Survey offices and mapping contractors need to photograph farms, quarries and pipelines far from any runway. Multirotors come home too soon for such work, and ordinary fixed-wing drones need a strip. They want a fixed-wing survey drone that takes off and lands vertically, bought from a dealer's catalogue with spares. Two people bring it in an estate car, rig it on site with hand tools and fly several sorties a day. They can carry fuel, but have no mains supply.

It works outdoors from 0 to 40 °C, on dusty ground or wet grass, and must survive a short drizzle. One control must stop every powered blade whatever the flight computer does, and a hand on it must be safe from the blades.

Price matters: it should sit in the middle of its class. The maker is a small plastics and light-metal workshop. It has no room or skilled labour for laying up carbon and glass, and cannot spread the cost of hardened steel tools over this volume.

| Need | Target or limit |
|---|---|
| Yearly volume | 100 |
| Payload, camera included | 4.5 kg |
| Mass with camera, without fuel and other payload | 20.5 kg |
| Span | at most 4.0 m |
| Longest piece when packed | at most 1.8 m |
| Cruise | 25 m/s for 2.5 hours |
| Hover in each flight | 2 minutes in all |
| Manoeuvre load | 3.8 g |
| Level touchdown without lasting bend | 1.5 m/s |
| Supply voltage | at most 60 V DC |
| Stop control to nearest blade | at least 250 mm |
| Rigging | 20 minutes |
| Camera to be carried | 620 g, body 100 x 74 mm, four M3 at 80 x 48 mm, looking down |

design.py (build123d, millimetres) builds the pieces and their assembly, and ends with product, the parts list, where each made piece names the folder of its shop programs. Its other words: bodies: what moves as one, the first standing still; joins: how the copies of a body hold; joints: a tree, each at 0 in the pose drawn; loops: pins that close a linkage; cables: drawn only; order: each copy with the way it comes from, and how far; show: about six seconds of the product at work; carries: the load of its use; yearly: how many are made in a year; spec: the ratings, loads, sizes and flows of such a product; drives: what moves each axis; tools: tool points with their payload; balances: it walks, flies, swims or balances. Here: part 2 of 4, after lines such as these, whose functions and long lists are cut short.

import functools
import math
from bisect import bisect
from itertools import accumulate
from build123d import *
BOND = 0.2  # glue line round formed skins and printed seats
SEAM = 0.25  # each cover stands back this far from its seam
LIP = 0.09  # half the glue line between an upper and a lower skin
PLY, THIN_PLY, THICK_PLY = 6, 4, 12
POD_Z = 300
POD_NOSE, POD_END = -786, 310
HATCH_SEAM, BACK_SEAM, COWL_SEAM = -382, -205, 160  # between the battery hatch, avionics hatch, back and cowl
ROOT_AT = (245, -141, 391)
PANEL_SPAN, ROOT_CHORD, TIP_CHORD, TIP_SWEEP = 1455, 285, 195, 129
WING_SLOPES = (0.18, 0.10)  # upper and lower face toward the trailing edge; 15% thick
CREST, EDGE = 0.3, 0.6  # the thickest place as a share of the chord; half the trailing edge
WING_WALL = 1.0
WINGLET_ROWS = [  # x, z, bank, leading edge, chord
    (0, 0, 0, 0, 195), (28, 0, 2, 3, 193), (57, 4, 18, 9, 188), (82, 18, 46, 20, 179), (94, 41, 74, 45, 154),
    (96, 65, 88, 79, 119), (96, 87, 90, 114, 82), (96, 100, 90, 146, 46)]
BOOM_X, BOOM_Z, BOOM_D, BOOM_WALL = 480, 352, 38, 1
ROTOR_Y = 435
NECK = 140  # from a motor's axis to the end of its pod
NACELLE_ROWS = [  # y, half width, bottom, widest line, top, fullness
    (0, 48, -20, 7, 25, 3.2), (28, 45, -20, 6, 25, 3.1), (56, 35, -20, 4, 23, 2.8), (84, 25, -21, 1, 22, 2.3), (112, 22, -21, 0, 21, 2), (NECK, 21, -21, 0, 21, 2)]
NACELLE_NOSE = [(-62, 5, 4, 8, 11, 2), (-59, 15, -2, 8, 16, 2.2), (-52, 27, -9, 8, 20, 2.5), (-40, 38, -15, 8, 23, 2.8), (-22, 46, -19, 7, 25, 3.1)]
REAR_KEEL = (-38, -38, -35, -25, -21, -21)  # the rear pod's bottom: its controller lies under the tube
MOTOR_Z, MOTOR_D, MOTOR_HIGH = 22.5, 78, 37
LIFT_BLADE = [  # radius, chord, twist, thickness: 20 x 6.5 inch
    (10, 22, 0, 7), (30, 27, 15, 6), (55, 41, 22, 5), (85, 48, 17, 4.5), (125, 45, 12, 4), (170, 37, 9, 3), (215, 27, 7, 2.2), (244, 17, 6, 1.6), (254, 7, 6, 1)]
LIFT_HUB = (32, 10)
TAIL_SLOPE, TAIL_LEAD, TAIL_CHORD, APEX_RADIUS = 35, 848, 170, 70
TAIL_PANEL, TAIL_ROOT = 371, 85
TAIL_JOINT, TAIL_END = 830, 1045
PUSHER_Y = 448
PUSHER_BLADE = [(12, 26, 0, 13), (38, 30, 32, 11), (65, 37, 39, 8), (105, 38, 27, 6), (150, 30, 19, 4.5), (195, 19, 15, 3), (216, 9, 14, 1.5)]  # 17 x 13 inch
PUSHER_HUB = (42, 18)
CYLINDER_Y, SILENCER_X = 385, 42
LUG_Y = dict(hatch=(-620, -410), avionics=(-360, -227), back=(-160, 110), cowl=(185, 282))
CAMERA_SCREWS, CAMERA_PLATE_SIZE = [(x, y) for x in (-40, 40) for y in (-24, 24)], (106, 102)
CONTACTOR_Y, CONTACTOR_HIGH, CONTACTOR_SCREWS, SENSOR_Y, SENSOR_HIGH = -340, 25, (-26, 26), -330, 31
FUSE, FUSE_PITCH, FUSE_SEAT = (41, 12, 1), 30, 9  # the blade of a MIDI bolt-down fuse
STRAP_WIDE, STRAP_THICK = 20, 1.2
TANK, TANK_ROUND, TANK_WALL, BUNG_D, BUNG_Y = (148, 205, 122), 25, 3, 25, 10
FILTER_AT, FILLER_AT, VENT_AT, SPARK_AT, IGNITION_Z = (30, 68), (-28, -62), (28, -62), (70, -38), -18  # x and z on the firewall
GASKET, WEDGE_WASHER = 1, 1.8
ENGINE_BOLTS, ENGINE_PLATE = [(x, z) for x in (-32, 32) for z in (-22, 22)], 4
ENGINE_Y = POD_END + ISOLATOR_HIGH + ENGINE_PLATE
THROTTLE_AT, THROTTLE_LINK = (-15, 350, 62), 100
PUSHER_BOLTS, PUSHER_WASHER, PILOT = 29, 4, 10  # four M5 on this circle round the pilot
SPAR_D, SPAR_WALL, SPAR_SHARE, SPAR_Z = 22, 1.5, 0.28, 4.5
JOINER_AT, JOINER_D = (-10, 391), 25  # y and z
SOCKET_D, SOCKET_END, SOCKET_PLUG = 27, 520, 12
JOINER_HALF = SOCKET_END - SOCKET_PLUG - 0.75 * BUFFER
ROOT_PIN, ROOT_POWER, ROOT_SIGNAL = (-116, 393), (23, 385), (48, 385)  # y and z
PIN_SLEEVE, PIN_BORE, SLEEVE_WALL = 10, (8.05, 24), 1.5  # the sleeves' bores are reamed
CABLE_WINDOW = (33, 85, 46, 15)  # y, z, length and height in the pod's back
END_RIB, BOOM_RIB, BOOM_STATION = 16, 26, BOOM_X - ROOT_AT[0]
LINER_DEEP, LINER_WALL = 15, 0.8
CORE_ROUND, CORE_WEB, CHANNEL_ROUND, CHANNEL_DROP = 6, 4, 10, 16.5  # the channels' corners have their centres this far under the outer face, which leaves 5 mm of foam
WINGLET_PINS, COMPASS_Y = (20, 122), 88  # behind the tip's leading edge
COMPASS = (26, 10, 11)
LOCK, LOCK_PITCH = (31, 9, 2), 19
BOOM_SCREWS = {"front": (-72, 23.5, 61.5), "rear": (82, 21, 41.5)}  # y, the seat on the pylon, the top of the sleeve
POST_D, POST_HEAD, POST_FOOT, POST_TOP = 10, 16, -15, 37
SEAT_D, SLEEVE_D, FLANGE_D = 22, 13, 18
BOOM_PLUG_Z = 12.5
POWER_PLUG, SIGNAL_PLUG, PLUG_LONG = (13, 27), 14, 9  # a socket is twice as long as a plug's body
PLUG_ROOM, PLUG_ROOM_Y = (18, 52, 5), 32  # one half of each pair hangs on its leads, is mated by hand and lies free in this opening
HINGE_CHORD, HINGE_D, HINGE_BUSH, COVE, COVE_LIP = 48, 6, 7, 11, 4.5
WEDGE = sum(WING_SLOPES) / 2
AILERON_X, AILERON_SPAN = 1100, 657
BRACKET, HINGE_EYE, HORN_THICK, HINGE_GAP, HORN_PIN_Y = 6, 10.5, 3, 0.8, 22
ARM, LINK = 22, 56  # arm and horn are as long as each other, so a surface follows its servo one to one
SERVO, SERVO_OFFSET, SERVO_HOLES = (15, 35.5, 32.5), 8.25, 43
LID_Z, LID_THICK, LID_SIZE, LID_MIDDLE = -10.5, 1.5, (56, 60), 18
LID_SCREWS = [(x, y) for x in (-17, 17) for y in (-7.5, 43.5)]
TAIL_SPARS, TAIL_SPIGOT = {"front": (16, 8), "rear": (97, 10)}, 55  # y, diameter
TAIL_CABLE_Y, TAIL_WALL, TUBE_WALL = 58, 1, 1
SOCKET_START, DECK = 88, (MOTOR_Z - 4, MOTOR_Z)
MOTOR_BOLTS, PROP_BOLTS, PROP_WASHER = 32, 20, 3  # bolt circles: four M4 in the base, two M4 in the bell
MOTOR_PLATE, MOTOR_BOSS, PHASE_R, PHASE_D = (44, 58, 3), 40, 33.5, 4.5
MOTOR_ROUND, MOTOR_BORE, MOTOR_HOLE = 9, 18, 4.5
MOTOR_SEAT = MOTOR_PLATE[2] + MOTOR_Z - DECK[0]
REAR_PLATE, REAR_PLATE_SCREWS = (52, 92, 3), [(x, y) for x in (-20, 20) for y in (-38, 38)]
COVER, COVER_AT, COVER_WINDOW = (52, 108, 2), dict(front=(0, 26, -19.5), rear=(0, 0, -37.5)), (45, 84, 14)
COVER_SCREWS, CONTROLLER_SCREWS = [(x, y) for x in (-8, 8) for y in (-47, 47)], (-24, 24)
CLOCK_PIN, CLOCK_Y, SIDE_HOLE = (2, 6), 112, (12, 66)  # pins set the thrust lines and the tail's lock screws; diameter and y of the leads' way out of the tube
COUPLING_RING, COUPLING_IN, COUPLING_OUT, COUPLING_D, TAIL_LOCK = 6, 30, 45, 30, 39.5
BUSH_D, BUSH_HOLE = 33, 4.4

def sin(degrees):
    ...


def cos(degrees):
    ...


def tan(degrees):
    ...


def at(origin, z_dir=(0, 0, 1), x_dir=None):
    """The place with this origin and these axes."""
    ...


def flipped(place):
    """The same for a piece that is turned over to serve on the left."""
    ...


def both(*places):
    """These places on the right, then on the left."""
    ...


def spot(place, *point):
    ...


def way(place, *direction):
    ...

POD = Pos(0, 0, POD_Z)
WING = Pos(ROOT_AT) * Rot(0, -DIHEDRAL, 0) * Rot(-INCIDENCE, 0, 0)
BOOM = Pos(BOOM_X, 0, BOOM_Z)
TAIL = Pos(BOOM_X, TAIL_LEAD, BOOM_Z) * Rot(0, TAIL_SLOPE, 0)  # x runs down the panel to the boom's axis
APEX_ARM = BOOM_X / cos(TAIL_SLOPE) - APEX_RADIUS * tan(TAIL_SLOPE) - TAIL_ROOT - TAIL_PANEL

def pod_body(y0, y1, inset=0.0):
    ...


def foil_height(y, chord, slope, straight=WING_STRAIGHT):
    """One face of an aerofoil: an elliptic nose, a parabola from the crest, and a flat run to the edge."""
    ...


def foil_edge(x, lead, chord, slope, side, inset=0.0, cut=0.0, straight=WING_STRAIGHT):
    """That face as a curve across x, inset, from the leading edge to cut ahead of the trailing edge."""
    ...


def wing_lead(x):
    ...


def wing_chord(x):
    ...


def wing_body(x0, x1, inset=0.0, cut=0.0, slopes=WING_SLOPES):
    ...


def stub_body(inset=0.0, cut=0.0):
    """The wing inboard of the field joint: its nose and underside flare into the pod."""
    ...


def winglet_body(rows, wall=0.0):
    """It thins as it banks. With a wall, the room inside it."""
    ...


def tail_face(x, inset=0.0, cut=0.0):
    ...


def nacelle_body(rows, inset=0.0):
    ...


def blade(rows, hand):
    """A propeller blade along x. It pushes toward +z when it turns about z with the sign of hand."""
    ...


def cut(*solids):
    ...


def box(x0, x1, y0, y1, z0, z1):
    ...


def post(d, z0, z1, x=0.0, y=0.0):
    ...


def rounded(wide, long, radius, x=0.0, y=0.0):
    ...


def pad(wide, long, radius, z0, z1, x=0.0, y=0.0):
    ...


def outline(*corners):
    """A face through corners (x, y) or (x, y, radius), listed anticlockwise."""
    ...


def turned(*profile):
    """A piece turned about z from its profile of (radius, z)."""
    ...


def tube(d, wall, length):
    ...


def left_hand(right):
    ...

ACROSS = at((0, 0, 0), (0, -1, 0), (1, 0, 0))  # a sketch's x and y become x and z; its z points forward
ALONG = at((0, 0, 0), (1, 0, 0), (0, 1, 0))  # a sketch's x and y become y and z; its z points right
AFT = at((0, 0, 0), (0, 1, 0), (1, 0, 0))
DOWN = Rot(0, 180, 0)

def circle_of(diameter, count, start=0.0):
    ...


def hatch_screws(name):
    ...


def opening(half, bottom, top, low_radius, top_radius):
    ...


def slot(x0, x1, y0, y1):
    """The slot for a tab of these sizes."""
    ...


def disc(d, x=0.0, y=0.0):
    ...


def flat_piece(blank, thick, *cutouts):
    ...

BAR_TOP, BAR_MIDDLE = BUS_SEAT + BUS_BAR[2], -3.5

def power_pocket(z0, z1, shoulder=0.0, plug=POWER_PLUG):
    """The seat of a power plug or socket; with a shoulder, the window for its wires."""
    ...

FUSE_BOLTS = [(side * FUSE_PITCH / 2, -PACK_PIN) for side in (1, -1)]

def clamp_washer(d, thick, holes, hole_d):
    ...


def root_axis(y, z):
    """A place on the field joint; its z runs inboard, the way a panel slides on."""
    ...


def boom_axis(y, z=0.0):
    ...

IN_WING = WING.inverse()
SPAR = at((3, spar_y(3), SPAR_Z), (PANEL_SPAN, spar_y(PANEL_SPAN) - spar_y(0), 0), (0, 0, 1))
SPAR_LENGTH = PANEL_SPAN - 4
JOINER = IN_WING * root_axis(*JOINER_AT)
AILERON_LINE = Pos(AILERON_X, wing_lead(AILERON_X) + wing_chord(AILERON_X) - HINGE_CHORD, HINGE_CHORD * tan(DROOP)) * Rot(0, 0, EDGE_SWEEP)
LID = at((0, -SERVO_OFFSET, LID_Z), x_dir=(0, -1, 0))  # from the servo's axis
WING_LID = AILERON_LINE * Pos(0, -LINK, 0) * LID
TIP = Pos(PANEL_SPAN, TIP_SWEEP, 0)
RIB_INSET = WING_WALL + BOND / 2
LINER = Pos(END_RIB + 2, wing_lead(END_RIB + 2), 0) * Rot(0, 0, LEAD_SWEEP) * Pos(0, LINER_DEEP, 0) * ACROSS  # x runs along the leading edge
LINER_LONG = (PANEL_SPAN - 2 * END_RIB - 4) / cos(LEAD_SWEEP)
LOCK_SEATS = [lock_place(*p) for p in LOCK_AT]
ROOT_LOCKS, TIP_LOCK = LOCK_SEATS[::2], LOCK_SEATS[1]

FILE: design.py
def lock_cuts(side, *seats, long=LOCK[0] + 0.6):
    """The recess of each strap, and the hole for its outboard (1) or inboard (-1) insert."""
    return [seat * solid for seat in seats for solid in (pad(long, LOCK[1] + 0.6, 4.7, 0, 6), post(5, -8, 1, side * LOCK_PITCH / 2))]


def lock_boss(seat):
    return seat * box(-END_RIB - 2, END_RIB + 2, -7, 7, -10, 8)


def lid_window(play=0.3):
    return rounded(LID_SIZE[0] + 2 * play, LID_SIZE[1] + 2 * play, 4 + play, 0, LID_MIDDLE)


def skin_point(y, side):
    """Where the upright through the boom at y passes the upper (1) or lower (-1) skin, in the panel's plan."""
    axis, z = IN_WING * boom_axis(y), BOOM_D / 2
    for _ in range(3):
        p = spot(axis, 0, 0, z)
        z += side * foil_height(p.Y - wing_lead(p.X), wing_chord(p.X), WING_SLOPES[side < 0]) - p.Z
    return p.X, p.Y


def skin_windows(side):
    """What is routed out of a skin, in plan."""
    notch = AILERON_LINE * rounded(AILERON_SPAN, 2 * HINGE_CHORD, 1.5, 0, HINGE_CHORD - COVE_LIP)
    holes = [disc(FLANGE_D + 1.5 if side > 0 else SEAT_D + 1.5, *skin_point(y, side)) for y, *_ in BOOM_SCREWS.values()]
    if side > 0:
        return [notch, *holes, *[rounded(LOCK[0] + 0.6, LOCK[1] + 0.8, 4.7, *tuple(spot(seat, 0, 0, LOCK[2] - WING_WALL / 2))[:2]) for seat in LOCK_SEATS]]
    return [notch, *holes, rounded(*PLUG_ROOM, *skin_point(PLUG_ROOM_Y, side)), WING_LID * lid_window()]


@functools.cache
def wing_skin(side):
    slope, sections = WING_SLOPES[side < 0], []
    land = (WING_WALL * math.hypot(1, slope) - EDGE) / slope  # the skins are bonded flat over this width
    for x in (SEAM, PANEL_SPAN - SEAM):
        lead, chord = wing_lead(x), wing_chord(x)
        outer, inner = foil_edge(x, lead, chord, slope, side), foil_edge(x, lead, chord, slope, side, WING_WALL, land)
        heel = Vector(x, lead + chord, 0)
        sections.append(Wire([outer, Edge.make_line(outer @ 1, heel), Edge.make_line(heel, inner @ 1), inner, Edge.make_line(inner @ 0, outer @ 0)]))
    with BuildPart() as skin:
        add(Solid.make_loft(sections, ruled=True))
        for window in skin_windows(side):
            extrude(window, 45, both=True, mode=Mode.SUBTRACT)
    return skin.part


def make_right_upper_skin():
    return wing_skin(1)


def make_right_lower_skin():
    return wing_skin(-1)


def make_left_upper_skin():
    return left_hand(wing_skin(1))


def make_left_lower_skin():
    return left_hand(wing_skin(-1))


def joint_bosses(z0, z1):
    return [JOINER * post(SOCKET_D + 5, z0, z1), IN_WING * root_axis(*ROOT_PIN) * post(PIN_SLEEVE + 5, z0, z1), *map(lock_boss, ROOT_LOCKS)]


@functools.cache
def make_right_stub():
    """The fixed wing root, bonded on the two sleeves and the pod's shoulder."""
    y, z, long, high = CABLE_WINDOW
    with BuildPart() as room:
        add(stub_body(1.4, 16))
        cut(box(-3, 1, -80, 300, -50, 50), box(-103, -101, -80, 300, -50, 50), *joint_bosses(-1, 21))
    with BuildPart() as stub:
        add(stub_body())
        cut(room.part, IN_WING * POD * pod_body(BACK_SEAM, COWL_SEAM, -BOND - LIP / 2))
        cut(JOINER * post(SOCKET_D + BOND, -1, 230), IN_WING * root_axis(*ROOT_PIN) * post(PIN_SLEEVE + BOND, -1, 230), *lock_cuts(-1, *ROOT_LOCKS))
        cut(IN_WING * root_axis(PLUG_ROOM_Y + 0.5, ROOT_POWER[1]) * pad(*PLUG_ROOM, -1, 5))
        cut(IN_WING * root_axis(y, POD_Z + z) * pad(high, long, 7, 90, 115), IN_WING * root_axis(-68, 393) * pad(20, 56, 9, 90, 115))
    return stub.part


def make_left_stub():
    return left_hand(make_right_stub())


@functools.cache
def make_right_root_rib():
    power, signal, through = IN_WING * root_axis(*ROOT_POWER), IN_WING * root_axis(*ROOT_SIGNAL), (-END_RIB - 2, 1)
    with BuildPart() as pockets:
        add(wing_body(3, END_RIB + 1, RIB_INSET + 1.8, 45))
        cut(*joint_bosses(-END_RIB - 4, 1), power * box(-10, 10, -19, 35, -END_RIB - 4, 1), SPAR * post(SPAR_D + 4, -4, END_RIB + 2))
    with BuildPart() as rib:
        add(wing_body(0, END_RIB, RIB_INSET, 24))
        cut(pockets.part, JOINER * post(SOCKET_D + BOND, *through), SPAR * post(SPAR_D + BOND, -0.2, END_RIB), *lock_cuts(1, *ROOT_LOCKS, long=3 * END_RIB))
        cut(power * power_pocket(-PLUG_LONG, 1), power * power_pocket(*through, 1.3), signal * post(SIGNAL_PLUG + 0.3, -PLUG_LONG, 1), signal * post(SIGNAL_PLUG - 2, *through))
        cut(IN_WING * root_axis(*ROOT_PIN) * post(8.1, *through))
    return rib.part


def make_left_root_rib():
    return left_hand(make_right_root_rib())


@functools.cache
def make_right_boom_rib():
    """The boom is drawn up against its two seats. The sockets are wired in a pocket that opens inboard."""
    x, upright, top = BOOM_STATION, IN_WING * BOOM, BOOM_PLUG_Z + 2 * PLUG_LONG
    with BuildPart() as rib:
        add(wing_body(x - BOOM_RIB / 2, x + BOOM_RIB / 2, RIB_INSET, 50))
        cut(LINER * box(0, 2 * x, -30, 30, -0.3, 30), SPAR * post(SPAR_D + BOND, x - 30, x + 30), JOINER * post(SOCKET_D + BOND, -x - 30, -x + 30))
        for y, seat, flange in BOOM_SCREWS.values():
            add(upright * post(SEAT_D, seat, seat + 8, 0, y))
            cut(upright * post(SLEEVE_D + BOND, 0, 80, 0, y), upright * post(FLANGE_D + 0.6, flange - 2, 80, 0, y))
        cut(upright * Pos(0, ROOT_POWER[0]) * power_pocket(0, top + 1), upright * post(SIGNAL_PLUG + 0.3, 0, top + 1, 0, ROOT_SIGNAL[0]))
        extrude(upright * Pos(BOOM_RIB / 2 - 4, 0, 0) * ALONG * outline((7, top, 2), (62, top, 2), (62, 43.5, 4), (7, 52.5, 4)), BOOM_RIB, dir=way(upright, -1, 0, 0), mode=Mode.SUBTRACT)
        cut(upright * ALONG * post(9, 0, 20, 56, top + 5.5), upright * ALONG * pad(18, 16, 7.5, -20, 20, -94, 45))
    return rib.part


def make_left_boom_rib():
    return left_hand(make_right_boom_rib())


COMPASS_SEAT = TIP * Pos(-COMPASS[2] - 1, COMPASS_Y, 3.5) * ALONG  # under the winglet, far from the lift currents


def winglet_pins():
    return [at((0, y, 3), (1, 0, 0), (0, 0, 1)) for y in WINGLET_PINS]


def winglet_bosses():
    return [place * post(11, -END_RIB - 2, END_RIB + 2) for place in winglet_pins()] + [lock_boss(TIP.inverse() * TIP_LOCK)]


@functools.cache
def make_right_tip_rib():
    x = PANEL_SPAN - END_RIB
    with BuildPart() as rib:
        add(Pos(0, 0, -0.4 * BOND) * wing_body(x, PANEL_SPAN, RIB_INSET + 0.4 * BOND, 24))  # seated in the lower skin
        cut(SPAR * post(SPAR_D + BOND, x - 6, SPAR_LENGTH + 0.2), *lock_cuts(-1, TIP_LOCK, long=3 * END_RIB))
        cut(COMPASS_SEAT * pad(COMPASS[0] + 0.4, COMPASS[1] + 0.4, 1, 0, END_RIB), COMPASS_SEAT * post(7, -END_RIB, 0))
        cut(*[TIP * place * post(6.3, -END_RIB - 1, 1) for place in winglet_pins()])
    return rib.part


def make_left_tip_rib():
    return left_hand(make_right_tip_rib())


@functools.cache
def make_right_nose_liner():
    """Both skins lap on it along the leading edge."""
    with BuildPart() as liner:
        add(LINER.inverse() * wing_body(0, PANEL_SPAN, RIB_INSET, CORE_CUT))
        cut(LINER.inverse() * wing_body(-1, PANEL_SPAN + 1, RIB_INSET + LINER_WALL, CORE_CUT))
        add(box(0, LINER_LONG, -30, 30, 0, 30), mode=Mode.INTERSECT)
    return liner.part


def make_left_nose_liner():
    return left_hand(make_right_nose_liner())


CORE_X = dict(inner=(END_RIB + BOND, BOOM_STATION - BOOM_RIB / 2 - BOND), outer=(BOOM_STATION + BOOM_RIB / 2 + BOND, PANEL_SPAN - END_RIB - BOND))
CORE_CUT, CORE_NOTCH = 24, HINGE_CHORD + COVE + THIN_PLY + 0.5  # a core ends this far ahead of the trailing edge, and of it beside the aileron


def core_plan(name):
    """It lies behind the liner and ahead of the aileron's spar."""
    (x0, x1), notch_x = CORE_X[name], AILERON_X - AILERON_SPAN / 2 - 12

    def ahead(x, by):
        return x, wing_lead(x) + wing_chord(x) - by
    rear = [ahead(x1, CORE_CUT)] if x1 < notch_x else [ahead(x1, CORE_NOTCH), (*ahead(notch_x, CORE_NOTCH), CORE_ROUND + 1), ahead(notch_x, CORE_CUT)]
    return outline(*[(x, wing_lead(x) + LINER_DEEP + 0.5) for x in (x0, x1)], *rear, ahead(x0, CORE_CUT))


def core_channels(name, x):
    """They lighten the core from below, and the two behind the spar take the leads: for each, the centres of its two upper corners at x."""
    chord, reach = wing_chord(x), SPAR_D / 2 + CORE_WEB
    spar, rear = SPAR_SHARE * chord, chord - CORE_NOTCH - CORE_WEB
    web = (spar + reach + rear) / 2
    sides = [(LINER_DEEP + CORE_WEB, spar - reach), (spar + reach, web - CORE_WEB / 2), (web + CORE_WEB / 2, rear)][:1 if name == "inner" else 3]
    return [[Vector(x, wing_lead(x) + y, foil_height(y, chord, WING_SLOPES[0]) - CHANNEL_DROP) for y in (y0 + CHANNEL_ROUND, y1 - CHANNEL_ROUND)] for y0, y1 in sides]


def channel_section(a, b):
    r, slope = CHANNEL_ROUND, (b.Z - a.Z) / (b.Y - a.Y)
    lift = r * math.hypot(1, slope)
    return (Pos(a.X, 0, 0) * ALONG * outline((a.Y - r, -30), (b.Y + r, -30), (b.Y + r, b.Z + lift + slope * r, r), (a.Y - r, a.Z + lift - slope * r, r))).outer_wire()


def core_pockets(name):
    """Routed from below: the two ends of each pocket's middle line, its width and its roof."""
    if name == "outer":  # the servo
        return [(*[tuple(spot(WING_LID, 3, y, 0))[:2] for y in (-21, 110)], 72, 10.5)]
    x0, x1 = CORE_X[name]
    return [((x0 - 10, y - ROOT_AT[1]), (x1 + 10, y - ROOT_AT[1]), wide, roof)  # the joiner's socket, the power leads, the signal leads
            for y, wide, roof in ((JOINER_AT[0], SOCKET_D + 2, 21.5), (ROOT_POWER[0], 22, 15), (ROOT_SIGNAL[0] + 3, 20, 12))]


@functools.cache
def wing_core(name):
    """The upper skin is bonded to it all over, so that it cannot wrinkle; its webs tie both skins to the spar."""
    radius, ends = (SPAR_D + BOND) / 2, (CORE_X[name][0] - 1, CORE_X[name][1] + 1)
    with BuildPart() as core:
        add(wing_body(*ends, RIB_INSET, CORE_CUT - 2))
        extrude(core_plan(name), 45, both=True, mode=Mode.INTERSECT)
        cut(SPAR * post(2 * radius, 0, SPAR_LENGTH), SPAR * box(-30, 0, -radius, radius, 0, SPAR_LENGTH))
        cut(*[Solid.make_loft([channel_section(*root), channel_section(*tip)], ruled=True) for root, tip in zip(*(core_channels(name, x) for x in ends))])
        for a, b, wide, roof in core_pockets(name):
            cut(at(a, x_dir=Vector(b) - Vector(a)) * pad(math.dist(a, b), wide, CORE_ROUND, -30, roof, math.dist(a, b) / 2))
    return core.part


def make_right_inner_core():
    return wing_core("inner")


def make_right_outer_core():
    return wing_core("outer")


def make_left_inner_core():
    return left_hand(wing_core("inner"))


def make_left_outer_core():
    return left_hand(wing_core("outer"))


def bracket_x(span):
    return span / 2 - HINGE_GAP - BRACKET / 2


def make_rear_spar():
    high = 2 * (WEDGE * (HINGE_CHORD + COVE) + EDGE - WING_WALL - BOND / 4)
    tenons = [slot(side * x - BRACKET / 2, side * x + BRACKET / 2, -2.5, 2.5) for x in (bracket_x(AILERON_SPAN), half_x(AILERON_SPAN)) for side in (1, -1)]
    return flat_piece(outline(*[(x * (AILERON_SPAN / 2 + 4), y * high / 2) for x, y in ((-1, -1), (1, -1), (1, 1), (-1, 1))]), THIN_PLY, *tenons)


def lid_seat_cuts():
    """From a lid's inner face: its recess, the window for the servo and the pilots of its screws."""
    return [Solid.extrude(lid_window(0.2), (0, 0, -8)), pad(51.5, 42, 1, -1, 18.5, 0, LID_MIDDLE), *[post(1.7, -1, 6.5, x, y) for x, y in LID_SCREWS]]


@functools.cache
def make_right_servo_bay():
    with BuildPart() as bay:
        add(WING_LID * pad(LID_SIZE[0] + 7, LID_SIZE[1] + 14, 6, -6, 7, 0, LID_MIDDLE))
        add(wing_body(AILERON_X - 40, AILERON_X + 80, RIB_INSET, 24), mode=Mode.INTERSECT)
        add(WING_LID * Solid.extrude(lid_window(0.1), (0, 0, 4)))
        cut(*[WING_LID * solid for solid in lid_seat_cuts()])
    return bay.part


def make_left_servo_bay():
    return left_hand(make_right_servo_bay())


@functools.cache
def make_right_winglet():
    with BuildPart() as room:
        add(winglet_body(WINGLET_ROWS[:-2], 1.4))
        cut(box(-1, 2.5, -10, 210, -30, 30), *winglet_bosses())
    with BuildPart() as winglet:
        add(winglet_body(WINGLET_ROWS))
        cut(room.part, *lock_cuts(1, TIP.inverse() * TIP_LOCK), *[place * post(6.1, -1, 15) for place in winglet_pins()])
        cut(ALONG * pad(50, 14, 6.5, -1, 4, 78, 3.5))  # lets the powder out
    return winglet.part


def make_left_winglet():
    return left_hand(make_right_winglet())


def make_spar():
    return tube(SPAR_D, SPAR_WALL, SPAR_LENGTH)


SLEEVE_LONG, SOCKET_LONG, LEAD_IN = 2 * ROOT_AT[0] - 2, SOCKET_END - ROOT_AT[0] - 1, 0.5


def joiner_sleeve(long):
    """Reamed for the joiner, with a lead-in at each end."""
    r, bore = SOCKET_D / 2, JOINER_D / 2
    return turned((bore + LEAD_IN, 0), (r, 0), (r, long), (bore + LEAD_IN, long), (bore, long - LEAD_IN), (bore, LEAD_IN))


def make_centre_sleeve():
    return joiner_sleeve(SLEEVE_LONG)


def make_wing_socket():
    return joiner_sleeve(SOCKET_LONG)


def make_pin_sleeve():
    """The root pins sit in its reamed ends and take the wing's twist."""
    (d, deep), half = PIN_BORE, SLEEVE_LONG / 2
    with BuildPart() as sleeve:
        add(tube(PIN_SLEEVE, SLEEVE_WALL, SLEEVE_LONG))
        with Locations(Pos(0, 0, 2 * half), DOWN):
            CounterSinkHole(d / 2, d / 2 + LEAD_IN, deep, 90)
    return sleeve.part


def make_joiner():
    r, bore, long = JOINER_D / 2 - 0.05, 10, 2 * JOINER_HALF
    return turned((bore, 0), (r - 1, 0), (r, 2), (r, long - 2), (r - 1, long), (bore, long))


SOCKET_PLUG_PROFILE = [(4, -SOCKET_PLUG), (JOINER_D / 2 - 0.55, -SOCKET_PLUG), (JOINER_D / 2 - 0.05, 0.5 - SOCKET_PLUG), (JOINER_D / 2 - 0.05, 0), (SOCKET_D / 2, 0), (SOCKET_D / 2, 2), (4, 2)]


def make_socket_plug():
    return turned(*SOCKET_PLUG_PROFILE)


def make_lock_strap():
    return flat_piece(rounded(*LOCK[:2], 4.4), LOCK[2], disc(4.3, -LOCK_PITCH / 2), disc(4.3, LOCK_PITCH / 2))


def sleeve_profile(end):
    """It guides the post, and stays clear of the post's top and of the pylon, so that the screw clamps through the rib."""
    _, seat, top = BOOM_SCREWS[end]
    r, foot = SLEEVE_D / 2, seat + 0.5
    return [(POST_D / 2, foot), (r - 0.4, foot), (r, foot + 0.4), (r, top - 2), (FLANGE_D / 2, top - 2), (FLANGE_D / 2, top - 0.3), (FLANGE_D / 2 - 0.3, top),
            (3.2, top), (3.2, POST_TOP + 1), (POST_D / 2, POST_TOP + 1)]


def make_front_sleeve():
    return turned(*sleeve_profile("front"))


def make_rear_sleeve():
    return turned(*sleeve_profile("rear"))


# ---------------------------------------------------------------- control surfaces

def wedge(inset=0.0, end=HINGE_CHORD):
    """The section of a control surface about its hinge: a round nose and two flat faces."""
    angle = math.degrees(math.atan(WEDGE))
    radius = (WEDGE * HINGE_CHORD + EDGE) * cos(angle) - inset
    shoulder, tail = (radius * sin(angle), radius * cos(angle)), (end, radius / cos(angle) - WEDGE * end)
    with BuildSketch() as section:
        with BuildLine():
            ThreePointArc(shoulder, (-radius, 0), (shoulder[0], -shoulder[1]))
            Polyline((shoulder[0], -shoulder[1]), (tail[0], -tail[1]), tail, shoulder)
        make_face()
    return section.face()


def half_long(span):
    return span / 2 - HORN_THICK / 2 - BRACKET - 2 * HINGE_GAP


def half_x(span):
    return (HORN_THICK + half_long(span)) / 2


def surface_half(span, bays, notch=0):
    """Half a control surface, with a notch this wide for a hinge eye."""
    long, solid = half_long(span), notch and notch + 2
    pitch = (long - 8 - solid) / bays
    with BuildPart() as half:
        extrude(ALONG * wedge(), long / 2, both=True)
        for k in range(bays):
            x = pitch * (k + 0.5 - bays / 2)
            extrude(Pos(x + math.copysign(solid / 2, x), 0, 0) * ALONG * wedge(0.9, 40), pitch / 2 - 1, both=True, mode=Mode.SUBTRACT)
        if notch:
            cut(box(-notch / 2, notch / 2, -COVE, HINGE_EYE / 2 + 1, -COVE, COVE))
        cut(*[ALONG * post(d, -long, long, y) for d, y in ((HINGE_D + BOND, 0), (6, 11), (3.1, HORN_PIN_Y))])
    return half.part


def make_aileron_half():
    return surface_half(AILERON_SPAN, 4, BRACKET + 2.5)


def make_ruddervator_half():
    return surface_half(TAIL_PANEL, 2)


def make_aileron_tube():
    return tube(HINGE_D, TUBE_WALL, AILERON_SPAN - 2)


def make_ruddervator_tube():
    return tube(HINGE_D, TUBE_WALL, TAIL_PANEL - 2)


def make_horn():
    with BuildSketch() as blank:
        add(wedge(0, 40))
        add(outline((4, -5), (-3.4, -ARM + 2.9), (3.4, -ARM - 2.9), (24, -3)))
        add(disc(9, 0, -ARM))
    return flat_piece(blank.face(), HORN_THICK, disc(HINGE_D + 0.1), disc(3.1, HORN_PIN_Y), disc(3, 0, -ARM))


def hinge_bearing(head, neck):
    """The seat of a bush for the hinge tube, on a tenon into the spar."""
    with BuildPart() as bracket:
        with BuildSketch(Plane(ALONG)):
            add(head)
            add(outline((-10, -10), (-2.5, -10), (-2.5, 10), (-10, 10)), mode=Mode.SUBTRACT)
            add(outline((-COVE, -6.3), (0, -neck), (0, neck), (-COVE, 6.3)))
            add(outline((-COVE - THIN_PLY, -2.5), (-COVE, -2.5), (-COVE, 2.5), (-COVE - THIN_PLY, 2.5)))
            Circle(HINGE_BUSH / 2 + 0.05, mode=Mode.SUBTRACT)
        extrude(amount=BRACKET / 2, both=True)
    return bracket.part


def make_hinge_bracket():
    return hinge_bearing(wedge(), 6.3)


def make_hinge_eye():
    return hinge_bearing(disc(HINGE_EYE), HINGE_EYE / 2 - 0.25)


def make_servo_lid():
    with BuildPart() as lid:
        extrude(lid_window(0), -LID_THICK)
        for side in (1, -1):
            add(box(side * SERVO_HOLES / 2 - 3.5, side * SERVO_HOLES / 2 + 3.5, 13.5, 21.5, 0, 15))
            add(pad(8.8, 41.2, 1.5, 0, 2.7, side * 21, LID_MIDDLE))  # takes the servo's stall torque to the screws
            cut(AFT * post(1.7, 13, 22, side * SERVO_HOLES / 2, LID_Z))
        add(box(-15, 15, 26, 30, 0, -LID_Z - SERVO[0] / 2))  # the case lies on this rib
        cut(pad(47, 4.4, 2, -LID_THICK, 3), box(-23.5, 23.5, -3, 0, 0, 3), *[post(2.5, -LID_THICK, 0, x, y) for x, y in LID_SCREWS])
    return lid.part


# ---------------------------------------------------------------- booms

BOOM_ENDS = (SOCKET_START - ROTOR_Y, TAIL_JOINT - COUPLING_RING)
CLOCK_HOLES = (CLOCK_Y - ROTOR_Y, ROTOR_Y - CLOCK_Y, BOOM_ENDS[1] - COUPLING_IN / 2)  # in the tube's underside: front pod, rear pod, coupling
CLOCK_HOLE = CLOCK_PIN[0] + 0.1


def make_boom_tube():
    """One length from the front pod to the tail."""
    front, rear = BOOM_ENDS
    with BuildPart() as boom:
        add(Pos(0, front, 0) * AFT * tube(BOOM_D, BOOM_WALL, rear - front))
        for y, *_ in BOOM_SCREWS.values():
            cut(post(POST_D, 0, BOOM_D, 0, y), post(POST_HEAD, -BOOM_D, 0, 0, y))
        cut(pad(*PLUG_ROOM, 0, BOOM_D, 0, PLUG_ROOM_Y), ALONG * post(SIDE_HOLE[0], -BOOM_D, BOOM_D, ROTOR_Y - SIDE_HOLE[1]))
        cut(*[post(CLOCK_HOLE, -BOOM_D, 0, 0, y) for y in CLOCK_HOLES])
    return boom.part


HEAD_R, POST_R = POST_HEAD / 2 - 0.05, POST_D / 2 - 0.05
POST_PROFILE = [(0, -BOOM_D / 2), (HEAD_R - 0.5, -BOOM_D / 2), (HEAD_R, -BOOM_D / 2 + 0.5), (HEAD_R, POST_FOOT), (POST_R, POST_FOOT), (POST_R, POST_TOP - 3), (POST_R - 0.8, POST_TOP), (0, POST_TOP)]
POST_THREAD, POST_DRILL = 18, 23


def make_boom_post():
    """Its tapered end finds the sleeve in the wing; its head pulls the spacer, the tube and the pylon up against the rib."""
    with BuildPart() as piece:
        add(turned(*POST_PROFILE))
        cut(post(6, POST_TOP - POST_THREAD, POST_TOP), post(5, POST_TOP - POST_DRILL, POST_TOP))  # M6
    return piece.part


def make_boom_spacer():
    """It spreads the post's pull over the tube's upper wall; the leads pass beside it."""
    with BuildPart() as spacer:
        add(AFT * post(BOOM_D - 2 * BOOM_WALL, -12, 12))
        add(pad(POST_HEAD, 22, 6, POST_FOOT, BOOM_D), mode=Mode.INTERSECT)
        cut(post(POST_D + 0.1, -BOOM_D, BOOM_D))
    return spacer.part


@functools.cache
def make_right_pylon():
    with BuildPart() as pylon:
        extrude(Pos(0, 0, 8) * outline((-4, -106, 3), (4, -106, 3), (15, -84, 30), (15, 95, 60), (3, 135, 2), (-3, 135, 2), (-15, 95, 60), (-15, -84, 30)), 30)
        cut(BOOM.inverse() * WING * wing_body(200, 270, -2 * BOND - LIP, 0, (0.9, WING_SLOPES[1])), AFT * post(BOOM_D + BOND, -150, 150))
        for y, seat, _ in BOOM_SCREWS.values():
            cut(post(POST_D + 0.3, 0, 40, 0, y), post(SEAT_D + 0.8, seat, 40, 0, y))
        cut(pad(*PLUG_ROOM, 0, 40, 0, PLUG_ROOM_Y))
    return pylon.part


def make_left_pylon():
    return left_hand(make_right_pylon())


def motor_pod(rows, inside, cover, *solids):
    """A motor pod about its motor's axis, +y toward the wing, solid where these solids lie."""
    with BuildPart() as room:
        add(nacelle_body(inside, 2.2))
        cut(box(-60, 60, -46, 46, DECK[0], 40), cover * pad(COVER[0] + 4, COVER[1] + 4, 27, -20, 9.5), *solids)
    with BuildPart() as pod:
        add(nacelle_body(rows))
        cut(room.part, post(MOTOR_D + 3, DECK[1], 40), post(CLOCK_HOLE, -40, 0, 0, CLOCK_Y))
        cut(cover * pad(COVER[0] + 0.6, COVER[1] + 0.6, 25.3, -20, COVER[2]), cover * pad(*COVER_WINDOW, -20, 14), *[cover * post(2.3, 0, 10.5, x, y) for x, y in COVER_SCREWS])
    return pod.part


POD_NECK = box(-60, 60, SOCKET_START - 3, NECK + 1, -40, 40)


def make_front_pod():
    with BuildPart() as pod:
        add(motor_pod(NACELLE_NOSE + NACELLE_ROWS, NACELLE_NOSE[2:] + NACELLE_ROWS, Pos(COVER_AT["front"]), POD_NECK))
        cut(post(MOTOR_BOSS + 0.4, 0, 40), pad(14, 6, 2.9, 0, 40, 0, -PHASE_R))
        cut(AFT * post(BOOM_D + BOND, SOCKET_START, NECK + 1), AFT * post(BOOM_D - 5, SOCKET_START - 6, NECK))
    return pod.part


def make_rear_pod():
    """A fairing and saddle on the tube, which runs through it."""
    half = [(y, wide, keel, *rest) for (y, wide, _, *rest), keel in zip(NACELLE_ROWS, REAR_KEEL)]
    rows, (wide, long, thick) = [(-y, *rest) for y, *rest in half[:0:-1]] + half, REAR_PLATE
    seat = MOTOR_Z - thick
    with BuildPart() as pod:
        add(motor_pod(rows, rows, Pos(COVER_AT["rear"]), POD_NECK, Rot(0, 0, 180) * POD_NECK, pad(wide + 6, long + 8, 14, 9, 40)))
        cut(AFT * post(BOOM_D + BOND, -NECK - 1, NECK + 1), pad(wide + 0.6, long + 0.6, 12.3, seat, 40), pad(6, 14, 2.9, 0, 40, PHASE_R))
        cut(pad(32, 32, 4, 0, 40), pad(14, long, 3, 0, 40), *[post(5, seat - 8, seat, x, y) for x, y in REAR_PLATE_SCREWS])  # room for the motor's screws; M4 heat-set inserts
    return pod.part


def make_rear_motor_plate():
    """It is screwed down with the motor on it."""
    return flat_piece(rounded(*REAR_PLATE[:2], 12), REAR_PLATE[2], disc(MOTOR_BORE), *[disc(MOTOR_HOLE, *p) for p in circle_of(MOTOR_BOLTS, 4, 45) + REAR_PLATE_SCREWS])


def make_motor_plate():
    """Its flange is bonded under the pod's deck; the motor stands on its boss."""
    wide, long, thick = MOTOR_PLATE
    with BuildPart() as piece:
        extrude(rounded(wide, long, MOTOR_ROUND), thick)
        extrude(disc(MOTOR_BOSS), MOTOR_SEAT)
        with Locations((0, 0, MOTOR_SEAT)):
            Hole(MOTOR_BORE / 2)
            with Locations(*circle_of(MOTOR_BOLTS, 4, 45)):
                Hole(MOTOR_HOLE / 2)
    return piece.part


def make_pod_cover():
    """The speed controller's heat sink; its slots let air through and water out."""
    return flat_piece(rounded(*COVER[:2], 25), COVER[2], *[disc(3.2, x, y) for x, y in COVER_SCREWS], *[disc(3.4, 0, y) for y in CONTROLLER_SCREWS],
                      *[rounded(3, 44, 1.4, x) for x in (-19.5, 19.5)])


PROP_CLAMP = (30, PROP_WASHER, circle_of(PROP_BOLTS, 2, 90), 4.5)


def make_prop_washer():
    return clamp_washer(*PROP_CLAMP)


SPIGOT_R, TAIL_SPIGOT_R = BOOM_D / 2 - BOOM_WALL - 0.05, COUPLING_D / 2 - 0.025
COUPLING_OUTSIDE = [(SPIGOT_R - 0.5, -COUPLING_RING - COUPLING_IN), (SPIGOT_R, -COUPLING_RING - COUPLING_IN + 0.5), (SPIGOT_R, -COUPLING_RING), (20.5, -COUPLING_RING), (20.5, 0),
                    (TAIL_SPIGOT_R, 0), (TAIL_SPIGOT_R, COUPLING_OUT - 1), (TAIL_SPIGOT_R - 1, COUPLING_OUT)]
COUPLING_INSIDE = [(SIGNAL_PLUG / 2 + 0.05, COUPLING_OUT), (SIGNAL_PLUG / 2 + 0.05, COUPLING_OUT - 11), (12.5, COUPLING_OUT - 11), (12.5, -COUPLING_RING - 2),
                   (16, -COUPLING_RING - 2), (16, -COUPLING_RING - COUPLING_IN)]


COUPLING_PINS = [at((0, 0, -COUPLING_RING - COUPLING_IN / 2), (side * cos(TAIL_SLOPE), sin(TAIL_SLOPE), 0)) for side in (1, -1)]  # one for each hand

BUSH_PROFILE = [(COUPLING_D / 2 + 0.5, 0), (BUSH_D / 2, 0), (BUSH_D / 2, COUPLING_OUT), (COUPLING_D / 2, COUPLING_OUT), (COUPLING_D / 2, 0.5)]


def make_tail_coupling():
    with BuildPart() as coupling:
        add(turned(*COUPLING_OUTSIDE, *COUPLING_INSIDE))
        cut(Pos(0, 0, TAIL_LOCK) * AFT * post(4, 0, COUPLING_D), *[place * post(CLOCK_HOLE, 10, BOOM_D) for place in COUPLING_PINS])  # M4
    return coupling.part


def make_tail_bush():
    """Bonded in the tail root, it carries the tail on the coupling's spigot."""
    with BuildPart() as bush:
        add(turned(*BUSH_PROFILE))
        cut(Pos(0, 0, TAIL_LOCK) * AFT * post(BUSH_HOLE, 0, BUSH_D))
    return bush.part


# ---------------------------------------------------------------- tail

TAIL_MIDDLE = Pos(-TAIL_ROOT - TAIL_PANEL / 2, 0, 0)
RUDDERVATOR = Pos(0, TAIL_CHORD - HINGE_CHORD, 0)  # from the middle of a panel
APEX = Pos(0, TAIL_LEAD, BOOM_Z + BOOM_X * tan(TAIL_SLOPE) - APEX_RADIUS / cos(TAIL_SLOPE))  # the centre of its bend
TAIL_FRONT = TAIL_JOINT - TAIL_LEAD
LOCK_SEAT = Pos(0, TAIL_FRONT + TAIL_LOCK, 0) * ALONG * Pos(0, 0, 20)


def tail_prism(x0, x1, inset=0.0, cut=0.0):
    return Solid.extrude(tail_face(x0, inset, cut), (x1 - x0, 0, 0))


def tail_bores(x0, x1):
    """The ways of the two spars and of the servo's lead."""
    return [ALONG * post(d, x0, x1, y) for y, d in [(y, d + BOND) for y, d in TAIL_SPARS.values()] + [(TAIL_CABLE_Y, 14)]]


@functools.cache
def make_right_tail_panel():
    half, lid = TAIL_PANEL / 2, RUDDERVATOR * Pos(0, -LINK, 0) * LID
    with BuildPart() as room:
        for x0, x1 in ((-half + 8, -104), (-102, -22), (-20, 58), (60, 120), (122, half - 8)):
            add(tail_prism(x0, x1, TAIL_WALL, HINGE_CHORD + COVE + 1.2))
        cut(lid * box(-32, 32, -16, 52, -5, 7))
    with BuildPart() as panel:
        add(tail_prism(-half, half, 0, HINGE_CHORD + COVE_LIP))
        cut(room.part, RUDDERVATOR * ALONG * Solid.extrude(Pos(0, 0, -half) * outline((-COVE, -7.4), (0, -5.9), (0, 5.9), (-COVE, 7.4)), (0, 0, TAIL_PANEL)))
        cut(*tail_bores(-half, half)[:2], *[ALONG * post(14, x0, x1, TAIL_CABLE_Y) for x0, x1 in ((-half, -19), (57, half))], *[lid * solid for solid in lid_seat_cuts()])
        cut(*[RUDDERVATOR * box(x - BRACKET / 2 - 0.1, x + BRACKET / 2 + 0.1, -COVE - THIN_PLY - 0.2, 0, -2.6, 2.6) for x in (bracket_x(TAIL_PANEL), -bracket_x(TAIL_PANEL))])
    return panel.part


def make_left_tail_panel():
    return left_hand(make_right_tail_panel())


def make_tail_root():
    end, floor = TAIL_END - TAIL_LEAD, TAIL_FRONT + COUPLING_OUT
    with BuildPart() as room:
        add(AFT * turned((0, floor + PLUG_LONG + 2), (19, floor + PLUG_LONG + 2), (19, 95, 100), (11, 160), (0, 160)))
        add([tail_prism(-TAIL_ROOT + 3, -37, 1.2, 22), ALONG * pad(36, 18, 8, -38, -10, TAIL_CABLE_Y + 4)])
    with BuildPart() as root:
        add(AFT * turned((0, TAIL_FRONT), (20.5, TAIL_FRONT), (21.5, 100, 200), (12, 172, 40), (3, end, 2), (0, end)))
        add(tail_prism(-TAIL_ROOT, 0))
        cut(room.part, *tail_bores(-TAIL_ROOT, -TAIL_ROOT + TAIL_SPIGOT + 0.5))
        cut(AFT * post(BUSH_D + BOND, TAIL_FRONT, floor + 0.3), AFT * post(SIGNAL_PLUG + 10, floor, floor + PLUG_LONG + 3))
        cut(LOCK_SEAT * post(BUSH_HOLE, -8, 1), LOCK_SEAT * post(8.4, 0, 3))
    return root.part


def make_tail_apex():
    arm = APEX.inverse() * TAIL * Pos(-TAIL_ROOT - TAIL_PANEL - APEX_ARM, 0, 0)  # where the bend ends on the right
    bend = Axis((0, 0, 0), (0, -1, 0))
    with BuildPart() as apex:
        revolve(arm * tail_face(0), bend, 2 * TAIL_SLOPE)
        for place in (arm, flipped(arm)):
            add(place * tail_prism(0, APEX_ARM))
        revolve(arm * tail_face(0, 1.2, 22), bend, 2 * TAIL_SLOPE, mode=Mode.SUBTRACT)
        rib = APEX_ARM - TAIL_SPIGOT
        for place in (arm, flipped(arm)):
            cut(*[place * solid for solid in (tail_prism(0, rib, 1.2, 22), tail_prism(rib + 6, APEX_ARM - 3, 1.2, 22), *tail_bores(rib - 1, APEX_ARM))])
    return apex.part


def make_tail_front_spar():
    return tube(TAIL_SPARS["front"][1], TUBE_WALL, TAIL_PANEL + 2 * TAIL_SPIGOT)


def make_tail_rear_spar():
    return tube(TAIL_SPARS["rear"][1], TUBE_WALL, TAIL_PANEL + 2 * TAIL_SPIGOT)


# ---------------------------------------------------------------- bought units

def propeller(rows, hub, hand, holes, hole_d):
    with BuildPart() as piece:
        add(post(hub[0], 0, hub[1]))
        for turn in (0, 180):
            add(Rot(0, 0, turn) * Pos(0, 0, hub[1] / 2) * blade(rows, hand))
        cut(post(10.05, -1, hub[1] + 1), *[post(hole_d, -1, hub[1] + 1, x, y) for x, y in holes])
    return piece.part


def make_lift_propeller(hand):
    return propeller(LIFT_BLADE, LIFT_HUB, hand, circle_of(PROP_BOLTS, 2, 90), 4.2)


def make_pusher_propeller():
    return propeller(PUSHER_BLADE, PUSHER_HUB, -1, circle_of(PUSHER_BOLTS, 4, 45), 5.2)


def make_lift_stator():
    with BuildPart() as stator:
        add(turned((5.05, 0), (MOTOR_D / 2 - 3, 0), (MOTOR_D / 2 - 1, 2), (MOTOR_D / 2 - 1, 6), (21, 6), (21, MOTOR_HIGH - 10), (5.05, MOTOR_HIGH - 10)))
        with BuildSketch(Plane.XY.offset(9)):
            with PolarLocations(27, 24):  # 24 wound teeth
                Rectangle(14, 4.6)
        extrude(amount=MOTOR_HIGH - 20)
        cut(*[post(4, 0, 9, x, y) for x, y in circle_of(MOTOR_BOLTS, 4, 45)])
    return stator.part


def make_lift_rotor():
    r, top = MOTOR_D / 2, MOTOR_HIGH
    with BuildPart() as rotor:
        add(turned((0, 1), (5, 1), (5, top - 9.8), (15, top - 9.8), (15, top - 6), (r - 6, top - 6), (r - 4, top - 9), (r - 4, 7), (r, 7), (r, 13), (r - 0.5, 13.5), (r, 14), (r, top - 8), (r - 5, top - 3),
                   (16, top - 2.5), (16, top), (5, top), (5, top + 12), (0, top + 12)))
        with BuildSketch(Plane.XY.offset(top - 7)):
            with PolarLocations(25.5, 8):  # cooling windows
                RectangleRounded(12, 13, 4)
        extrude(amount=6, mode=Mode.SUBTRACT)
        cut(*[post(4, top - 9, top, x, y) for x, y in circle_of(PROP_BOLTS, 2, 90)])
    return rotor.part


def make_speed_controller():
    with BuildPart() as controller:
        extrude(rounded(34, 64, 3), 16)
        cut(*[post(3, 0, 6, 0, y) for y in CONTROLLER_SCREWS])
    return controller.part


def make_engine():
    """A flat twin about its crank's axis, from the face of its back plate."""
    y, (_, carb_y, shaft_z) = CYLINDER_Y - ENGINE_Y, THROTTLE_AT
    carb_y -= ENGINE_Y
    with BuildPart() as engine:
        add(AFT * pad(76, 56, 6, 0, 9))
        add(AFT * turned((0, 9), (27, 9), (27, 78), (17, 88), (17, PUSHER_Y - ENGINE_Y - 19), (0, PUSHER_Y - ENGINE_Y - 19)))
        add(ALONG * post(36, -76, 76, y))
        for side in (1, -1):
            for k in range(9):
                add(ALONG * pad(50, 50, 12, side * (34 + 5 * k) - 0.8, side * (34 + 5 * k) + 0.8, y))
            add(ALONG * post(14, side * 84 - 9, side * 84 + 9, y))  # spark plug in its cap
            add(pad(22, 56, 5, 16, 28, side * SILENCER_X, y))  # exhaust port
            cut(*[post(4, 18, 28, side * SILENCER_X, y + v) for v in (-23, 23)], post(16, 12, 28, side * SILENCER_X, y))
        add(pad(22, 22, 4, 20, 50, 0, carb_y))  # reed block and carburettor
        add(pad(26, 30, 3, 50, 74, 0, carb_y))
        add(post(22, 74, 82, 0, carb_y))
        add(box(12, 25, carb_y + 4, carb_y + 10, FILTER_AT[1] - 3, FILTER_AT[1] + 3))  # fuel inlet
        cut(post(14, 66, 82, 0, carb_y), ALONG * post(5.1, -14, 12, carb_y, shaft_z), AFT * post(14.1, 40, 120), *[Pos(x, 0, z) * AFT * post(5, 0, 9) for x, z in ENGINE_BOLTS])
    return engine.part


def make_crankshaft():
    """Along z, from the face that the propeller bears on."""
    with BuildPart() as crank:
        add(turned((0, -78), (7, -78), (7, -18.8), (20, -18.8), (20, 0), (5, 0), (5, 21), (0, 21)))
        cut(*[post(5, -15, 0, x, y) for x, y in circle_of(PUSHER_BOLTS, 4, 45)])
    return crank.part


def lever(shaft_d, shaft_long):
    """An arm of ARM toward -y on its shaft along z."""
    with BuildPart() as piece:
        with BuildSketch(Plane.XY.offset(-HORN_THICK / 2)):
            add(outline((-3.5, -ARM), (3.5, -ARM), (5, 0), (-5, 0)))
            add([disc(10.5), disc(7.2, 0, -ARM)])
            add(disc(3, 0, -ARM), mode=Mode.SUBTRACT)
        extrude(amount=HORN_THICK)
        add(post(shaft_d, -shaft_long, HORN_THICK / 2 + 1))
    return piece.part


def make_throttle_lever():
    return lever(5, 26)


def make_servo_arm():
    return lever(5.9, 12)


def make_servo_case():
    thick, long, high = SERVO
    with BuildPart() as case:
        add(pad(thick, long, 1.5, -4.5 - high, -4.5, 0, -SERVO_OFFSET))
        add(pad(thick, SERVO_HOLES + 7, 1.5, -13.5, -11.5, 0, -SERVO_OFFSET))
        add(post(11, -4.5, -1.7))
        cut(post(6, -12.2, 0), *[post(2.6, -14, -11, 0, -SERVO_OFFSET + side * SERVO_HOLES / 2) for side in (1, -1)])
    return case.part


def make_link_eye():
    with BuildPart() as eye:
        add(post(8, -2, 2))
        add(AFT * Solid.make_cone(1.9, 2.8, 14, Plane((0, 0, 3))))
        add(Solid.make_sphere(2.8), mode=Mode.SUBTRACT)
        cut(AFT * post(3, 7, 17))
    return eye.part


def make_link_ball():
    with BuildPart() as ball:
        Sphere(2.75)
        add(post(3.7, -3.5, 3.5))
        Hole(1.525)
    return ball.part


def make_air_filter():
    return turned((11, 0), (18, 0), (18, 30, 14), (0, 30), (0, 8), (11, 8))


def make_silencer():
    with BuildPart() as silencer:
        extrude(rounded(22, 56, 5), 4)
        add(turned((0, 4), (10, 4), (17, 10), (17, 78, 6), (14.5, 86), (14.5, 103), (0, 103)))
        cut(post(16, 0, 14), post(31, 14, 76), post(26, 76, 103), *[post(4.3, 0, 4, 0, y) for y in (-23, 23)])
    return silencer.part


def bobbin(d, high, thread, stud, socket):
    """A rubber mount with a stud below and a nut in its top."""
    return turned((0, -stud), (thread / 2, -stud), (thread / 2, 0), (d / 2, 0), (d / 2, 1.5), (0.42 * d, high / 2), (d / 2, high - 1.5), (d / 2, high),
                  (thread / 2, high), (thread / 2, high - socket), (0, high - socket))


def make_gasket():
    return flat_piece(rounded(22, 56, 5), GASKET, disc(16), *[disc(4.3, 0, y) for y in (-23, 23)])


def make_grommet(bore, hole):
    r = hole / 2
    return turned((bore / 2, -1.5), (r + 0.5, -1.5), (r + 1.5, 0), (r, 0), (r, PLY), (r + 1.5, PLY), (r + 0.5, PLY + 1.5), (bore / 2, PLY + 1.5))


def make_boom_grommet(bore, hole):
    """It keeps the leads off the edge of a side hole, and follows the curve of the tube."""
    inside, lip = BOOM_D - 2 * BOOM_WALL, 1.5
    with BuildPart() as grommet:
        add(ALONG * post(hole + 2 * lip, 0, BOOM_D))
        cut(AFT * ring(inside, BOOM_D, -hole, hole))
        add(ALONG * post(hole, 0, BOOM_D))
        add(AFT * ring(inside - 2 * lip, BOOM_D + 2 * lip, -hole, hole), mode=Mode.INTERSECT)
        cut(ALONG * post(bore, 0, BOOM_D))
    return grommet.part


def make_tee_nut():
    return turned((2.5, -5.5), (3.25, -5.5), (3.25, 0), (6.5, 0), (6.5, 1.2), (2.5, 1.2))


def make_static_port():
    return turned((0.5, 0.8), (0.5, -12), (1.7, -12), (2, -11), (2, 0), (5, 0), (4, 0.8))


def make_bulkhead_fitting(body):
    """A fuel filter or filler valve for a 10 mm hole, with barbs for 3 mm hose."""
    return turned((1, -22), (1.8, -22), (1.8, -14), (5, -14), (5, 0), (7.5, 0), (7.5, body), (1.8, body), (1.8, body + 6), (1, body + 6))


BUNG_TUBES, BUNG_INNER, BUNG_OUTER = dict(feed=(6.5, 1), fill=(-6.5, 1), vent=(0, 7)), 12, 14
PROBE_Y = -7


def make_tank_bung():
    with BuildPart() as bung:
        add(turned((0, -10), (BUNG_D / 2, -10), (BUNG_D / 2, 0), (16, 0), (16, 4), (0, 4)))
        add(post(5, 8 - TANK[2], 8, 0, PROBE_Y))  # the level probe
        for x, y in BUNG_TUBES.values():
            add(post(4, -BUNG_INNER, BUNG_OUTER, x, y))
            cut(post(3, -BUNG_INNER, BUNG_OUTER, x, y))
    return bung.part


def power_key(size, grow=0.0):
    """The keyed nose of a power plug."""
    x, y = (v / 2 - 1.3 + grow for v in size)
    return outline((-x, -y), (x, -y), (x, y - 2.5), (x - 2.5, y), (2.5 - x, y), (-x, y - 2.5))


def make_power_plug(size=POWER_PLUG, long=PLUG_LONG):
    with BuildPart() as plug:
        add(pad(*size, 1, -long, 0))
        extrude(power_key(size, 0.015), long - 0.5)  # a tight nose for its sprung contacts
    return plug.part


def make_power_socket(size=POWER_PLUG, long=PLUG_LONG):
    with BuildPart() as socket:
        add(pad(*size, 1, 0, 2 * long))
        extrude(power_key(size), long, mode=Mode.SUBTRACT)
    return socket.part


def make_lift_fuse():
    long, wide, thick = FUSE
    with BuildPart() as fuse:
        extrude(rounded(long, wide, 3), thick)
        add(pad(16, wide + 0.6, 1, -1.5, 6.5))
        cut(*[post(5.3, 0, thick, x) for x, _ in FUSE_BOLTS])
    return fuse.part


def make_signal_plug():
    with BuildPart() as plug:
        add(post(SIGNAL_PLUG, -PLUG_LONG, 0))
        add([post(SIGNAL_PLUG - 2.97, 0, PLUG_LONG - 0.5), box(-0.7, 0.7, 5, 6.1, 0, PLUG_LONG - 0.5)])  # a tight nose for its sprung contacts
    return plug.part


def make_signal_socket():
    with BuildPart() as socket:
        add(post(SIGNAL_PLUG, 0, 2 * PLUG_LONG))
        cut(post(SIGNAL_PLUG - 3, 0, PLUG_LONG), box(-0.8, 0.8, 5, 6.2, 0, PLUG_LONG))
    return socket.part


BARREL_Z = 4.55


def make_ring_lug():
    with BuildPart() as lug:
        add([post(11, 0, 1.5), box(-3, 3, 3, 9, 0, 1.5), Pos(0, 0, BARREL_Z) * AFT * post(9, 7, 19)])
        cut(post(5.3, 0, 2))
    return lug.part


def make_current_sensor():
    with BuildPart() as sensor:
        extrude(rounded(28, 16, 2), SENSOR_HIGH)
        cut(Pos(0, 0, BAR_TOP + BARREL_Z) * AFT * post(12, -9, 9))
    return sensor.part


def module(wide, long, high, radius=3):
    """A cased unit standing on z = 0."""
    with BuildPart() as unit:
        extrude(rounded(wide, long, radius), high)
        chamfer(unit.edges().group_by(Axis.Z)[-1], 1)
    return unit.part


def make_contactor():
    with BuildPart() as contactor:
        add([pad(60, 44, 3, 0, 2), module(42, 44, CONTACTOR_HIGH)])
        cut(*[post(3.2, 0, 2, x) for x in CONTACTOR_SCREWS])
    return contactor.part


def make_satellite_antenna():
    """A patch on its ground plane."""
    with BuildPart() as antenna:
        add([pad(84, 40, 3, 0, 2), module(40, 40, 14, 6)])
    return antenna.part


def make_autopilot():
    with BuildPart() as autopilot:
        add([module(44, 94, 17), module(38, 38, 31)])
        cut(*[box(x - 5, x + 5, y - 2.2, y + 2.2, 12, 17) for x in (-12, 0, 12) for y in (-39, -29, 29, 39)])  # keyed sockets
    return autopilot.part


def make_camera():
    """From its front face; the lens looks along -z."""
    with BuildPart() as camera:
        add(module(100, 74, 42, 4))
        add(turned((0, -32), (24, -32), (26, -34), (30, -34), (30, -12), (31, -12), (31, 0), (0, 0)))
        cut(*[post(3, 0, 7, x, y) for x, y in CAMERA_SCREWS])
    return camera.part


def make_antenna():
    return turned((0, -8), (3, -8), (3, 0), (6, 0), (6, 31, 2.5), (0, 31))


def strap(half, bottom, top, low_radius, top_radius):
    t = STRAP_THICK
    return flat_piece(opening(half + t, bottom - t, top + t, low_radius + t, top_radius + t), STRAP_WIDE, opening(half, bottom, top, low_radius, top_radius))


def make_pack(wide, long, high):
    with BuildPart() as pack:
        Box(wide, long, high, align=(Align.CENTER, Align.CENTER, Align.MIN))
        fillet(pack.edges(), 3)
    return pack.part


def panel_switch(wide, long, knob):
    """From the outer face of a 3 mm panel."""
    with BuildPart() as switch:
        add([pad(wide, long, 0.5, -13, -3), post(6, -3, 5), knob, box(-3, 3, -0.3, 0.3, -18, -13)])
    return switch.part


def round_switch(head):
    """With an M16 bush, from the outer face of its panel."""
    with BuildPart() as switch:
        add([head, post(16, -10, 0), post(14, -22, -10), box(-4, 4, -0.4, 0.4, -27, -22)])
    return switch.part


def make_stop_button():
    return round_switch(turned((0, 0), (9, 0), (9, 2), (6, 2), (6, 8), (11, 8), (11, 13, 3), (0, 14)))


def make_master_switch():
    return round_switch(turned((0, 0), (9, 0), (9, 1.5), (6, 1.5), (6, 3), (0, 3)))


# ---------------------------------------------------------------- standard parts

def shank(d, long, tip=0.12):
    return [(0, -long), (d / 2 - min(tip, 0.4) * d, -long), (d / 2, -long + tip * d), (d / 2, 0)]


def socket_screw(profile, key):
    top = profile[-1][1]
    with BuildPart() as screw:
        add(turned(*profile))
        with BuildSketch(Plane.XY.offset(top)):
            RegularPolygon(key / 2, 6, major_radius=False)
        extrude(amount=-0.55 * top, mode=Mode.SUBTRACT)
    return screw.part


@functools.cache
def cap_screw(d, long):  # ISO 4762
    r, key = {3: (2.75, 2.5), 4: (3.5, 3), 5: (4.25, 4)}[d]
    return socket_screw([*shank(d, long), (r, 0), (r, 0.9 * d), (r - 0.08 * d, d), (0, d)], key)


@functools.cache
def button_screw(d, long):  # ISO 7380
    r, key = {3: (2.85, 2), 4: (3.8, 2.5), 5: (4.75, 3), 6: (5.25, 4)}[d]
    return socket_screw([*shank(d, long), (r, 0), (r, 0.08 * d), (0.9 * r, 0.22 * d), (0.62 * key, 0.55 * d), (0, 0.55 * d)], key)


@functools.cache
def tapping_screw(d, long):
    r, high = 0.95 * d, 0.83 * d
    with BuildPart() as screw:
        add(turned(*shank(d, long, 0.8), (r, 0), (r, 0.58 * high), (0.66 * r, high), (0, high)))
        cut(*[Rot(0, 0, turn) * box(-0.45 * d, 0.45 * d, -0.1 * d, 0.1 * d, 0.45 * high, high) for turn in (0, 90)])
    return screw.part


def nut(d, flats, high, collar=0.0):
    with BuildPart() as piece:
        with BuildSketch():
            RegularPolygon(flats / 2, 6, major_radius=False)
        extrude(amount=high)
        if collar:
            add(post(0.94 * flats, high, high + collar))
        Hole(d / 2)
    return piece.part


def dowel(d, long):  # ISO 2338
    return turned((0, 0), (0.4 * d, 0), (d / 2, 0.1 * d), (d / 2, long - 0.1 * d), (0.4 * d, long), (0, long))


def ring(bore, d, z0, z1):
    return turned((bore / 2, z0), (d / 2, z0), (d / 2, z1), (bore / 2, z1))


# ---------------------------------------------------------------- where each copy stands; the right side comes first

def flats(middle, thick):
    """A flat piece about this middle plane on the right, and turned over on the left."""
    return [place * Pos(0, 0, -thick / 2) for place in (middle, flipped(middle))]


def grid(base, points, z=0.0, turn=Location()):
    return [base * Pos(x, y, z) * turn for x, y in points]


UPPER = POD * Pos(0, 0, LIP)
FIREWALL_FRONT, FIREWALL_BACK = POD * Pos(0, POD_END - PLY, 0) * ACROSS, POD * Pos(0, POD_END, 0) * ACROSS
OVER = Rot(180, 0, 0)
HATCH_SEATS = both(*[POD * place for name in LUG_Y for place in hatch_screws(name)[:2]])
